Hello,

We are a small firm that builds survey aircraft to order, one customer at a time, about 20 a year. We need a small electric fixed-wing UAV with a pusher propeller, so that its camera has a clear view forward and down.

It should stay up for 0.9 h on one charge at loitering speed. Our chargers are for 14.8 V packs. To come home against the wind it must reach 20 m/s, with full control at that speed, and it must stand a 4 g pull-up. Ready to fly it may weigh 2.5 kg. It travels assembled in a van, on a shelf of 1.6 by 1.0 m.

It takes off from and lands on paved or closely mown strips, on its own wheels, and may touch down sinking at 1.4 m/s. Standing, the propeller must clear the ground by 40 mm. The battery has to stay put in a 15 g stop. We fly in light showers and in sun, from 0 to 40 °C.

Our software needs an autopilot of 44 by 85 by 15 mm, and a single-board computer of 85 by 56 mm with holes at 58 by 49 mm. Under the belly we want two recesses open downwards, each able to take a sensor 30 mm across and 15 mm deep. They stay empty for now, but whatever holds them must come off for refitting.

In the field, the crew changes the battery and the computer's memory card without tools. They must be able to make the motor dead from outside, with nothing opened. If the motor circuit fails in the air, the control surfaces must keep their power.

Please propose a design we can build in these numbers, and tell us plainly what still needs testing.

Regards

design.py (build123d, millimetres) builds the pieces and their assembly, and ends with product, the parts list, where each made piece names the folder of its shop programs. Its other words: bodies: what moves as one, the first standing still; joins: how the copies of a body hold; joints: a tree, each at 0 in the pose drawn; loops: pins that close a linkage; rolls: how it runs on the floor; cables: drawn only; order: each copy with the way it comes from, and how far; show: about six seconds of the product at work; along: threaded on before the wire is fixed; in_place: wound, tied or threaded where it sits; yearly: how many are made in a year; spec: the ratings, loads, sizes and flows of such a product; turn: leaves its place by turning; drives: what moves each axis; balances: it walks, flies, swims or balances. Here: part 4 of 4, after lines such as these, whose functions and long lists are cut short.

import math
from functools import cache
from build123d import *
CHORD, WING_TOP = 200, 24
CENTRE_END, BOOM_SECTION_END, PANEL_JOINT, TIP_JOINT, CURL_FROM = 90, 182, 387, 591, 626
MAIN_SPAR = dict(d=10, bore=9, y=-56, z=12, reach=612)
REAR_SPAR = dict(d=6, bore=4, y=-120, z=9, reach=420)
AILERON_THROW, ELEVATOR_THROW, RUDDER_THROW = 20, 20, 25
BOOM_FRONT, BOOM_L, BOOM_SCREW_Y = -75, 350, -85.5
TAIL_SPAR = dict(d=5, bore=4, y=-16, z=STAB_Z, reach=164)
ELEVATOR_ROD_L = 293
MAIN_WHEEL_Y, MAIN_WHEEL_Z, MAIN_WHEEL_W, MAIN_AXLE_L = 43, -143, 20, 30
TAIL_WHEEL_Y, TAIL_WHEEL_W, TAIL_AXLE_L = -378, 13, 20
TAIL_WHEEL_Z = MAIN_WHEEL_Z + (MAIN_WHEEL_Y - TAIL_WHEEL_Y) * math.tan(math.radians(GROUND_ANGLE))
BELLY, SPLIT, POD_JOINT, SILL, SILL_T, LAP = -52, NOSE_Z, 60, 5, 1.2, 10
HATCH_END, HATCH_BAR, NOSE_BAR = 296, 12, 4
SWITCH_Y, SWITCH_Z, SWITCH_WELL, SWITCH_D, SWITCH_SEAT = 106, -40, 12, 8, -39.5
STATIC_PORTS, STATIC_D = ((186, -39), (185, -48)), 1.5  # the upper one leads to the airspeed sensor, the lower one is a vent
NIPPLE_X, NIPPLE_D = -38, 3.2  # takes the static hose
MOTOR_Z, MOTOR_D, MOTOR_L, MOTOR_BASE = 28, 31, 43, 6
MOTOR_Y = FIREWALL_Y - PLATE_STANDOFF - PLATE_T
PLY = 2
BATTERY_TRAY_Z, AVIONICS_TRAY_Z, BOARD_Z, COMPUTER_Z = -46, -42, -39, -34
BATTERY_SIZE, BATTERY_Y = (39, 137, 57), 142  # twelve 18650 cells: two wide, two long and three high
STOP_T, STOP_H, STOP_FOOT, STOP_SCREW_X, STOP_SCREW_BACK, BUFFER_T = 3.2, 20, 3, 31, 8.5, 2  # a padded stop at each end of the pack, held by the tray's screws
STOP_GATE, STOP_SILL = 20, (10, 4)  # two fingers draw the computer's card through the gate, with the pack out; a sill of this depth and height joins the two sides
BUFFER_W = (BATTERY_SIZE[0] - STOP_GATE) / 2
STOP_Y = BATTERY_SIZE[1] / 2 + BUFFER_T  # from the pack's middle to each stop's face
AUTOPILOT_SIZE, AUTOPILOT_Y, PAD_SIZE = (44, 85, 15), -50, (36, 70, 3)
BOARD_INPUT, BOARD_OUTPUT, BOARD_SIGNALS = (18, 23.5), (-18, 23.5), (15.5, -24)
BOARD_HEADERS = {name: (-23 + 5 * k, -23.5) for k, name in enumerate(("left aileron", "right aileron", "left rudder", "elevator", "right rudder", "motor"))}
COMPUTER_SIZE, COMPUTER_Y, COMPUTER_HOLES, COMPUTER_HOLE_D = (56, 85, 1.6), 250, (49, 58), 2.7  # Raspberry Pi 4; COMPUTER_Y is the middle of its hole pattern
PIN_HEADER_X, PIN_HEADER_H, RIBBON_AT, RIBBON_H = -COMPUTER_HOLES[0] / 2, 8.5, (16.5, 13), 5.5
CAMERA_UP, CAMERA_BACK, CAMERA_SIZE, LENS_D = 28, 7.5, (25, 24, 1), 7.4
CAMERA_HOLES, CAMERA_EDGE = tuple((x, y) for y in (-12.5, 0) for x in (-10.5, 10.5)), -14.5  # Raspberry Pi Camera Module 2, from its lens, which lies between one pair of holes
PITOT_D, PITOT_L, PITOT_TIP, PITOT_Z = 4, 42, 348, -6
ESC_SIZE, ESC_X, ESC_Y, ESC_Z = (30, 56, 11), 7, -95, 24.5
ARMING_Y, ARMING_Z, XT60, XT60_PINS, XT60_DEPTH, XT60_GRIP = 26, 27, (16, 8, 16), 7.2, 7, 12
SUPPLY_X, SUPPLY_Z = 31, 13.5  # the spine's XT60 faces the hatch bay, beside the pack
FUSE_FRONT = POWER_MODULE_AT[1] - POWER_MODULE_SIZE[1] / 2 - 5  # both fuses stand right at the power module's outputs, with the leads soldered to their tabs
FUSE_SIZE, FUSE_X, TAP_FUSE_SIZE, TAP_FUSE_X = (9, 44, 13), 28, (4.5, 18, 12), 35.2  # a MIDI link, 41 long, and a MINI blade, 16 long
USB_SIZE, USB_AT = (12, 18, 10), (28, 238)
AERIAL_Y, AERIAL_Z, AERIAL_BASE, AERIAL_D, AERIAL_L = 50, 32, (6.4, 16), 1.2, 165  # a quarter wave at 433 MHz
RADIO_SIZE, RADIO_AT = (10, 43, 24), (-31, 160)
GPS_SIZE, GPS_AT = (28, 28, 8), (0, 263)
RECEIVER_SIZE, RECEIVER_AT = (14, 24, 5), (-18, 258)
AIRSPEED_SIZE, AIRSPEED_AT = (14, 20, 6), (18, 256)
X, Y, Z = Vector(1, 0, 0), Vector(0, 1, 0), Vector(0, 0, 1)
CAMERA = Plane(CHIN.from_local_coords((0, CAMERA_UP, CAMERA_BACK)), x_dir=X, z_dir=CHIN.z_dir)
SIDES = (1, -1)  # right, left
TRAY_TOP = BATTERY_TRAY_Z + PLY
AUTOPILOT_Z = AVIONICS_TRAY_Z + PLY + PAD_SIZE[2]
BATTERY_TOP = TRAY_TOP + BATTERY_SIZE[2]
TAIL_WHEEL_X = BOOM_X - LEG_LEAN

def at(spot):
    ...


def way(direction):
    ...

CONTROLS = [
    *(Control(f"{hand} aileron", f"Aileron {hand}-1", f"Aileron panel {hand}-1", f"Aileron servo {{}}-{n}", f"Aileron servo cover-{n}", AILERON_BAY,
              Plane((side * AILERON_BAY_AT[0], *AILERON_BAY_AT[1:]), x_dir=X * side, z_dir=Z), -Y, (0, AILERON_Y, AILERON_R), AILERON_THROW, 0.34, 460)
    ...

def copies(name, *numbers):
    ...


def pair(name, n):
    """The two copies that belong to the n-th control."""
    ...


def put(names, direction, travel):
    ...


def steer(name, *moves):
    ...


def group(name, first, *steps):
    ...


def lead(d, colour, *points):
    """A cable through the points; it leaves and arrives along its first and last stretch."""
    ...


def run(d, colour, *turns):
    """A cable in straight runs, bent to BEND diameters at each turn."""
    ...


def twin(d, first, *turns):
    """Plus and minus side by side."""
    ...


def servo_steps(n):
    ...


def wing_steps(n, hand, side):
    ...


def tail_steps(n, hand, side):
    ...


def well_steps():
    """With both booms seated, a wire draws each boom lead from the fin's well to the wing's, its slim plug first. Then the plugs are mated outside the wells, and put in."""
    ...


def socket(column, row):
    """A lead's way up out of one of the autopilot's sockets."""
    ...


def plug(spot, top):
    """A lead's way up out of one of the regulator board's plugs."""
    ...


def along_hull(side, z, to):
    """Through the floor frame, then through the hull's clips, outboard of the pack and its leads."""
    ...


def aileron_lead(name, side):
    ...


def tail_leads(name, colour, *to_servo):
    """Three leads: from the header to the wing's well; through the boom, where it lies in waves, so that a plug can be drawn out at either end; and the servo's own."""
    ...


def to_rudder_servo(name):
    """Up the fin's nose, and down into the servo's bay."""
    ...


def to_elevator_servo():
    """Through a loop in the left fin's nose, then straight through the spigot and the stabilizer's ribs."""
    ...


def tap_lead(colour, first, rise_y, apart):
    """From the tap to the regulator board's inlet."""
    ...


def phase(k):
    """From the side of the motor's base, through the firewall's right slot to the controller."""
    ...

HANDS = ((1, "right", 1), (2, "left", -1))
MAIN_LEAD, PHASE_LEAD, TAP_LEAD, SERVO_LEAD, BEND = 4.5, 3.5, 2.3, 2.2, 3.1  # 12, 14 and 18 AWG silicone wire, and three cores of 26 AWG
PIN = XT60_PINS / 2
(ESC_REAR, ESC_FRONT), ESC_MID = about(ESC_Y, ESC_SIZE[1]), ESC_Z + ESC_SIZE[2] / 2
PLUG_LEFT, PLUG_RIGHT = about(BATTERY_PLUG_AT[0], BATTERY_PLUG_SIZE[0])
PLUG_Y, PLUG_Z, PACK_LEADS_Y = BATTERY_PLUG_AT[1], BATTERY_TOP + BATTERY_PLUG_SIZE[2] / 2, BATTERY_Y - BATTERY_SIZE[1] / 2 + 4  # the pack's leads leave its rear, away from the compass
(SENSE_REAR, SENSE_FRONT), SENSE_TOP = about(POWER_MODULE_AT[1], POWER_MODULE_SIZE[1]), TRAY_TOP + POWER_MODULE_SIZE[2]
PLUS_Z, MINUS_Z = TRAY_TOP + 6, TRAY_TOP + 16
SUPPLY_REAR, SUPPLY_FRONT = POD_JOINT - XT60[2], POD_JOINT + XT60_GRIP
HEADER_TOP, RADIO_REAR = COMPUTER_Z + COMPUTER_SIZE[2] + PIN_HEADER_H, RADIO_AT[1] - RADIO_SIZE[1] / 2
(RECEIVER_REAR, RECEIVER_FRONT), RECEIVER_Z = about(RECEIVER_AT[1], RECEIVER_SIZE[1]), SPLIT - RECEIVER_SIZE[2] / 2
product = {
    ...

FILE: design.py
    "joints": [
        {"name": "propeller", "type": "hinge", "on": "airframe", "moves": "propeller", "at": at((0, MOTOR_Y - MOTOR_L / 2, MOTOR_Z)), "axis": way(Y)},
        *({"name": c.name, "type": "hinge", "on": "airframe", "moves": c.name, "at": at(c.hinge), "axis": way(X if c.out.Z else Z), "range": [-c.throw, c.throw]} for c in CONTROLS),  # the autopilot's limits; there are no stops
        *({"name": f"{c.name} servo arm", "type": "hinge", "on": "airframe", "moves": f"{c.name} servo arm", "at": at(c.shaft), "axis": way(X if c.out.Z else Z)} for c in CONTROLS),
        *({"name": f"{c.name} pushrod", "type": "hinge", "on": c.name, "moves": f"{c.name} pushrod", "at": at(c.horn_pin), "axis": way(c.axis)} for c in CONTROLS),
        {"name": "main wheel", "type": "hinge", "on": "airframe", "moves": "main wheel", "at": at((0, MAIN_WHEEL_Y, MAIN_WHEEL_Z)), "axis": way(X)},
        *({"name": f"{hand} tail wheel", "type": "hinge", "on": "airframe", "moves": f"{hand} tail wheel", "at": at((side * TAIL_WHEEL_X, TAIL_WHEEL_Y, TAIL_WHEEL_Z)), "axis": way(X)} for _, hand, side in HANDS),
    ],
    "loops": [{"between": [f"{c.name} pushrod", f"{c.name} servo arm"], "at": at(c.arm_pin), "axis": way(c.axis)} for c in CONTROLS],
    "drives": [
        {"joint": "propeller", "by": ["Motor stator-1", "Motor rotor-1"], "rated": 0.3, "peak": 0.4, "speed": 90000, "brake": False},
        *({"joint": c.name, "by": [c.case, c.output], "rated": c.stall / 2, "peak": c.stall, "speed": c.speed, "brake": False} for c in CONTROLS),  # rated at half their stall torque, through a 1:1 linkage
    ],
    "balances": True,  # it flies
    "rolls": {"along": [0, 1, 0], "wheels": [["main wheel", "Main tyre-1"], ["right tail wheel", "Tail tyre-1"], ["left tail wheel", "Tail tyre-2"]]},
    # Take-off: the thrust line lies 188 above the ground. Up to 8 m/s the autopilot caps the motor at 10,200 rpm (11 N, 0.19 N m) and holds the elevator up in the propeller's wash, which keeps both tail wheels down.
    # Rails
    #   14.8 V (16.8 full), 46 A peak: battery, XT60, 49 mm of lead, power module. Every lead that leaves the module is fused or current-limited there, each on its own, so that a fault of the motor leaves a glider under control.
    #   14.8 V, 42 A peak: power module, 60 A fuse, supply plug, arming plug, 60 A controller, three phases to the motor. Pulling the arming plug cuts the motor.
    #   5.2 V, limited to 3 A: power module to the autopilot, which feeds navigation receiver, radio receiver, telemetry radio, airspeed sensor and safety switch.
    #   14.8 V, 3.2 A peak: power module, 10 A tap fuse, 18 AWG pair (16 A), regulator board. Each converter has a 2.5 A fuse of its own, which opens long before the inlet's 8 A one and the tap's.
    #   5 V, 3 A: regulator board U1 to J6 (left rudder), J5 (elevator) and J4 (right rudder), 0.5 A each at rated torque and 1 A at stall.
    #   5 V, 3 A: regulator board U2 to J8 (left aileron) and J7 (right aileron), 0.6 A each at rated torque and 1.25 A at stall. The servos' potentiometers are read inside them.
    #   5 V, 3 A: regulator board U3 to the computer's pin header; the computer feeds the camera through its ribbon. It boots from its card and is served over its own Wi-Fi, so that its jacks stay empty.
    # The flight pack has no protection chip, which would cut the controls in the air: the fuses guard it against a short, the controller's low-voltage cut-off and the autopilot's return home against deep discharge.
    # Each tail servo has a plug in a fin's well and one in the wing's. The left boom carries two leads, and the elevator's is blue throughout.
    # Signals: autopilot to the board's headers (six pulses and ground, for the servos and the controller), to the computer (serial) and to the USB socket under the hatch (firmware and logs). The safety switch stops all pulses.
    # The motor mount lifts off once the supply plug and the aerial's lead are parted under the hatch; the controller's pulse lead has a loop for that lift.
    "cables": [
        *(run(MAIN_LEAD, colour, (x + 10, PACK_LEADS_Y, BATTERY_TOP), (x + 10, PACK_LEADS_Y + 5, PLUG_Z + 3), (x, PLUG_Y - 40, PLUG_Z), (x, y, PLUG_Z), (PLUG_LEFT, y, PLUG_Z)) for colour, x, y in (("red", -26.5, PLUG_Y + PIN), ("black", -21.5, PLUG_Y - PIN))),
        *(run(MAIN_LEAD, colour, (PLUG_RIGHT, y, PLUG_Z), (SUPPLY_X, y, PLUG_Z), (SUPPLY_X, y, SENSE_TOP)) for colour, y in (("red", PLUG_Y + PIN), ("black", PLUG_Y - PIN))),
        *(run(d, "red", (x, SENSE_REAR, PLUS_Z), (x, FUSE_FRONT, PLUS_Z)) for d, x in ((MAIN_LEAD, FUSE_X), (TAP_LEAD, TAP_FUSE_X))),
        *(run(MAIN_LEAD, colour, (FUSE_X, start, z), (FUSE_X, y, z), (x, y, SUPPLY_Z), (x, SUPPLY_FRONT, SUPPLY_Z))
          for colour, start, x, y, z in (("red", FUSE_FRONT - FUSE_SIZE[1], SUPPLY_X - PIN, 86.5, PLUS_Z), ("black", SENSE_REAR, SUPPLY_X + PIN, 93, MINUS_Z))),
        run(MAIN_LEAD, "red", (SUPPLY_X - PIN, SUPPLY_REAR, SUPPLY_Z), (SUPPLY_X - PIN, ARMING_Y, SUPPLY_Z), (-PIN, ARMING_Y, 11), (-PIN, ARMING_Y, ARMING_Z)),
        run(MAIN_LEAD, "red", (PIN, ARMING_Y, ARMING_Z), (PIN, ARMING_Y, 12.5), (PIN, 2.5, 12.5), (ESC_X - 8, -7, ESC_MID), (ESC_X - 8, ESC_FRONT, ESC_MID)),
        run(MAIN_LEAD, "black", (SUPPLY_X + PIN, SUPPLY_REAR, SUPPLY_Z), (SUPPLY_X + PIN, 36, SUPPLY_Z), (ESC_X + 8, -12, ESC_MID), (ESC_X + 8, ESC_FRONT, ESC_MID)),
        *(run(PHASE_LEAD, colour, *phase(k)) for k, colour in ((-1, "red"), (0, "yellow"), (1, "black"))),
        run(1.8, "white", *plug(BOARD_HEADERS["motor"], -20), (2, 52, -20), (9, 52, -2), (9, 12, 2), (9, -8, 27), (9, ESC_FRONT, 27)),  # the controller's pulses
        run(2, "grey", *socket(0, 0), *reversed(plug(BOARD_SIGNALS, -15))),
        run(2, "grey", *socket(1, 0), *along_hull(1, -8, 138), (SUPPLY_X, SENSE_REAR + 2.5, -8), (SUPPLY_X, SENSE_REAR + 2.5, SENSE_TOP)),
        tap_lead("red", (TAP_FUSE_X, FUSE_FRONT - TAP_FUSE_SIZE[1], PLUS_Z), 120, -1), tap_lead("black", (TAP_FUSE_X, SENSE_REAR, MINUS_Z), 127, 1),
        *twin(1.6, *plug(BOARD_OUTPUT, -8), *along_hull(-1, -8, 206)[2:], (PIN_HEADER_X, COMPUTER_Y - 22, -10), (PIN_HEADER_X, COMPUTER_Y - 22, HEADER_TOP)),
        run(1.8, "grey", *socket(1, 1), (27, -12, -10), *along_hull(1, -5, 216), (20, COMPUTER_Y - 16, -14), (PIN_HEADER_X, COMPUTER_Y - 16, -14), (PIN_HEADER_X, COMPUTER_Y - 16, HEADER_TOP)),
        run(1.8, "grey", *socket(1, 2), (29, -17, -7), *along_hull(1, -2, 200), (AIRSPEED_AT[0], 236, SPLIT - 3), (AIRSPEED_AT[0], AIRSPEED_AT[1] - AIRSPEED_SIZE[1] / 2, SPLIT - 3)),
        run(2.5, "black", (AUTOPILOT_SIZE[0] / 2, -15, AUTOPILOT_Z + 7), (32, -15, AUTOPILOT_Z + 7), *along_hull(1, -11, 184), (USB_AT[0], 204, SPLIT + PLY + 5), (USB_AT[0], USB_AT[1] - USB_SIZE[1] / 2, SPLIT + PLY + 5)),
        run(1.8, "grey", *socket(-1, 0), (-28, -4, -18), *along_hull(-1, -20, 76)[:2], (-25, 92, -19), (-25.5, SWITCH_Y, SWITCH_Z), (SWITCH_SEAT + 6, SWITCH_Y, SWITCH_Z)),
        run(1.8, "grey", *socket(-1, 1), (-29, -10, -13), *along_hull(-1, -14, 105), (RADIO_AT[0], 130, -30), (RADIO_AT[0], RADIO_REAR, -30)),
        run(1.8, "black", (RADIO_AT[0], RADIO_REAR, -23), (RADIO_AT[0], 128, -23), (-28, 76, -1), (0, AERIAL_Y, -1), (0, AERIAL_Y, AERIAL_Z)),  # the aerial's coaxial lead
        run(1.8, "grey", *socket(-1, 2), (-30, -16, -8), *along_hull(-1, -4, 200), (RECEIVER_AT[0], 236, RECEIVER_Z), (RECEIVER_AT[0], RECEIVER_REAR, RECEIVER_Z)),
        run(1.1, "grey", (RECEIVER_AT[0] - 3, RECEIVER_FRONT, RECEIVER_Z), (RECEIVER_AT[0] - 3, 278, RECEIVER_Z), (-44, 282, -2), (-42.2, 282, -33)),  # the receiver's two aerials, taped to the hull square to each other
        run(1.1, "grey", (RECEIVER_AT[0] + 3, RECEIVER_FRONT, RECEIVER_Z), (RECEIVER_AT[0] + 3, 284, RECEIVER_Z), (-43.8, 290, -8), (-41.6, 318, -8)),
        run(1.8, "grey", *socket(0, 2), (-26, -12, -5.5), *along_hull(-1, -1, 195), (-12, 226, SPLIT + PLY + 2), (0, 240, SPLIT + PLY + 2), (0, GPS_AT[1] - GPS_SIZE[1] / 2, SPLIT + PLY + 2)),
        run(0.5, "white", *((RIBBON_AT[0], COMPUTER_Y + RIBBON_AT[1], z) for z in (COMPUTER_Z + COMPUTER_SIZE[2] + RIBBON_H, -13)), *(CAMERA.from_local_coords((0, CAMERA_EDGE + CAMERA_SIZE[1] + y, z)) for y, z in ((-2, 14), (2.5, 6), (2.5, 2.2), (0, 2.2)))),  # camera ribbon
        lead(3, "white", (0, PITOT_TIP - PITOT_L, PITOT_Z), (0, 301, PITOT_Z), (10, 285, -3), (AIRSPEED_AT[0], 271, SPLIT - 3), (AIRSPEED_AT[0], AIRSPEED_AT[1] + AIRSPEED_SIZE[1] / 2, SPLIT - 3)),  # pitot hose
        lead(3, "white", (NIPPLE_X, *STATIC_PORTS[0]), (NIPPLE_X + 1, *STATIC_PORTS[0]), (-29.5, 189, -38.5), (-26, 197, -35), (-28, 206, -21), (-18, 222, -12), (-9, 244, -5), (3, AIRSPEED_AT[1] - 1, SPLIT - 4),
             *((AIRSPEED_AT[0] - AIRSPEED_SIZE[0] / 2 - back, AIRSPEED_AT[1], SPLIT - 3) for back in (2, 0))),  # static hose
        *(aileron_lead(f"{hand} aileron", side) for _, hand, side in HANDS),
        *(cable for name in ("right rudder", "left rudder") for cable in tail_leads(name, "orange", *to_rudder_servo(name))),
        *tail_leads("elevator", "blue", *to_elevator_servo()),
    ],
    "order": [
        {"put": ["Pod centre-1"]},
        put(copies("Insert", *range(1, 9)), Z, 70),
        group("hull", "Pod front-1", put("Hatch magnet-1", Z, 10), steer("Camera-1", CAMERA.z_dir * 10, Y * -45, Z * 80), put(copies("Camera screw", 1, 2, 3, 4), CAMERA.z_dir, 9),
              put("Pitot tube-1", Y, PITOT_L), put("Safety switch-1", -X, 20),
              group("battery tray", "Battery tray-1", put(["Power module-1", "Fuse-1", "Tap fuse-1", "Telemetry radio-1"], Z, 25)), steer("@battery tray", Z * 25, Y * 6, Z * 50),
              *(group(f"stop {n}", f"Battery stop-{n}", put(pair("Battery buffer", n), Y * -end, 15)) for n, end in enumerate(SIDES, 1)),
              put("@stop 1", Z, 70), steer("@stop 2", Z * 15, Y * 12, Z * 50), put(copies("Stop screw", 1, 2, 3, 4), Z, 70),
              steer("Computer-1", Z * 12, Y * -16, Z * 60), put(copies("Board screw", 5, 6, 7, 8), Z, 70),
              group("deck", "Sensor deck-1", put(["Navigation receiver-1", "USB socket-1"], Z, 15), put(["Radio receiver-1", "Airspeed sensor-1"], -Z, 15)), put("@deck", Z, 30), put(copies("Tray screw", 5, 6), Z, 15)),
        put("@hull", Y, 20),
        put("Avionics tray-1", Z, 60), put(copies("Tray screw", 1, 2, 3, 4), Z, 60), put("Autopilot pad-1", Z, 60), put("Autopilot-1", Z, 60),
        steer("Regulator board-1", Z * 2, Y * -2, Z * 60), put(copies("Board screw", 1, 2, 3, 4), Z, 60),
        group("fork", "Wheel fork-1", put(copies("Insert", 9, 10, 11, 12), Z, 10),
              group("main wheel", "Main wheel-1", put("Main tyre-1", X, MAIN_WHEEL_W + 2)), put("@main wheel", -Z, 35), put("Main axle-1", X, 35)),
        group("module", "Module housing-1", put("@fork", -Z, 20), put(copies("Fork screw, thread lock", 1, 2, 3, 4), Z, 50)),
        put("@module", -Z, 20), put(copies("Module screw, thread lock", 1, 2, 3, 4), -Z, 55),
        group("tail", "Stabilizer-1", put("Elevator-1", -Y, 30), put("Elevator hinge rod-1", X, ELEVATOR_ROD_L + 5), put("Tail spar-1", X, 2 * TAIL_SPAR["reach"]), *servo_steps(3), *(step for hand in HANDS for step in tail_steps(*hand))),
        group("wing", "Wing centre-1", put("Main spar-1", X, MAIN_SPAR["reach"] + CENTRE_END + 5), put("Rear spar-1", X, REAR_SPAR["reach"] + CENTRE_END + 5), *(step for hand in HANDS for step in wing_steps(*hand)),
              put("@tail", -Y, CHORD + BOOM_FRONT + 5), put(copies("Boom screw", 1, 2), -Z, 25), *well_steps()),
        put("@wing", Z, 30),
        group("motor mount", "Motor mount-1", put(copies("Insert", 13, 14, 15, 16), -Y, 10),
              group("motor", "Motor plate-1", put(["Motor stator-1", "Motor rotor-1"], -Y, 10), put(copies("Motor screw, thread lock", 1, 2, 3, 4), Y, 10)),
              put("@motor", -Y, 5), put(copies("Plate screw, thread lock", 1, 2, 3, 4), -Y, 10),
              put("Motor controller-1", -Z, 40), put("Supply socket-1", Y, 20), put(["Arming socket-1", "Telemetry aerial-1"], Z, 20)),
        put("@motor mount", Z, 50), put(copies("Wing screw, thread lock", 1, 2, 3, 4), Z, 50), put(copies("Mount screw", 1, 2), -Z, 25), put("Supply plug-1", Y, 10),
        steer("Memory card-1", Y * -25, Z * 60),  # through the front stop's gate
        put("Battery-1", Z, 70), {"put": copies("Battery strap", 1, 2), "in_place": "tied"},  # they are threaded through the tray before it goes in, and only closed here
        put("Battery plug-1", Z, 20),
        group("hatch", "Hatch-1", put("Hatch magnet-2", -Z, 10)),
        {**steer("@hatch", (0, -6, 2), Z * 40), "turn": {"at": at((0, HATCH_END, 21)), "axis": way(X), "angle": -10}},  # tongue first, then down onto the magnets
        put("Propeller-1", -Y, 20), put("Spinner nut-1", -Y, 10), put("Arming plug-1", Z, 12),
    ],
    "show": [
        {"move": {"right aileron": AILERON_THROW, "left aileron": -AILERON_THROW, "right rudder": RUDDER_THROW, "left rudder": RUDDER_THROW}, "seconds": 0.8},
        {"move": {"right aileron": -AILERON_THROW, "left aileron": AILERON_THROW, "right rudder": -RUDDER_THROW, "left rudder": -RUDDER_THROW, "elevator": ELEVATOR_THROW}, "seconds": 1.2},
        {"move": {"right aileron": 0, "left aileron": 0, "right rudder": 0, "left rudder": 0, "elevator": -ELEVATOR_THROW, "propeller": 720}, "seconds": 1},
        {"move": {"propeller": 2880, "roll": 300}, "seconds": 1.5, "steady": True},
        {"move": {"propeller": 5760, "roll": 900, "elevator": -ELEVATOR_THROW / 2}, "seconds": 1.5, "steady": True},
    ],
    "spec": {
        "grams": 2500,
        "size": [1380, None, None], "volts": 14.8, "use": "outdoor", "rpm": 15000,
        "run_hours": 0.9, "watts": 96,
        "loads": [{"on": "Main axle-1", "newtons": 480, "way": way(Z)},  # a landing at 1.4 m/s, taken up in 8 by tyre and shells
                  {"on": "Battery stop-1", "newtons": 88, "way": way(Y), "at": at(((STOP_GATE + BUFFER_W) / 2, BATTERY_Y + STOP_Y, TRAY_TOP + STOP_H / 2))}],  # the pack at 15 g, all on one buffer
    },
}
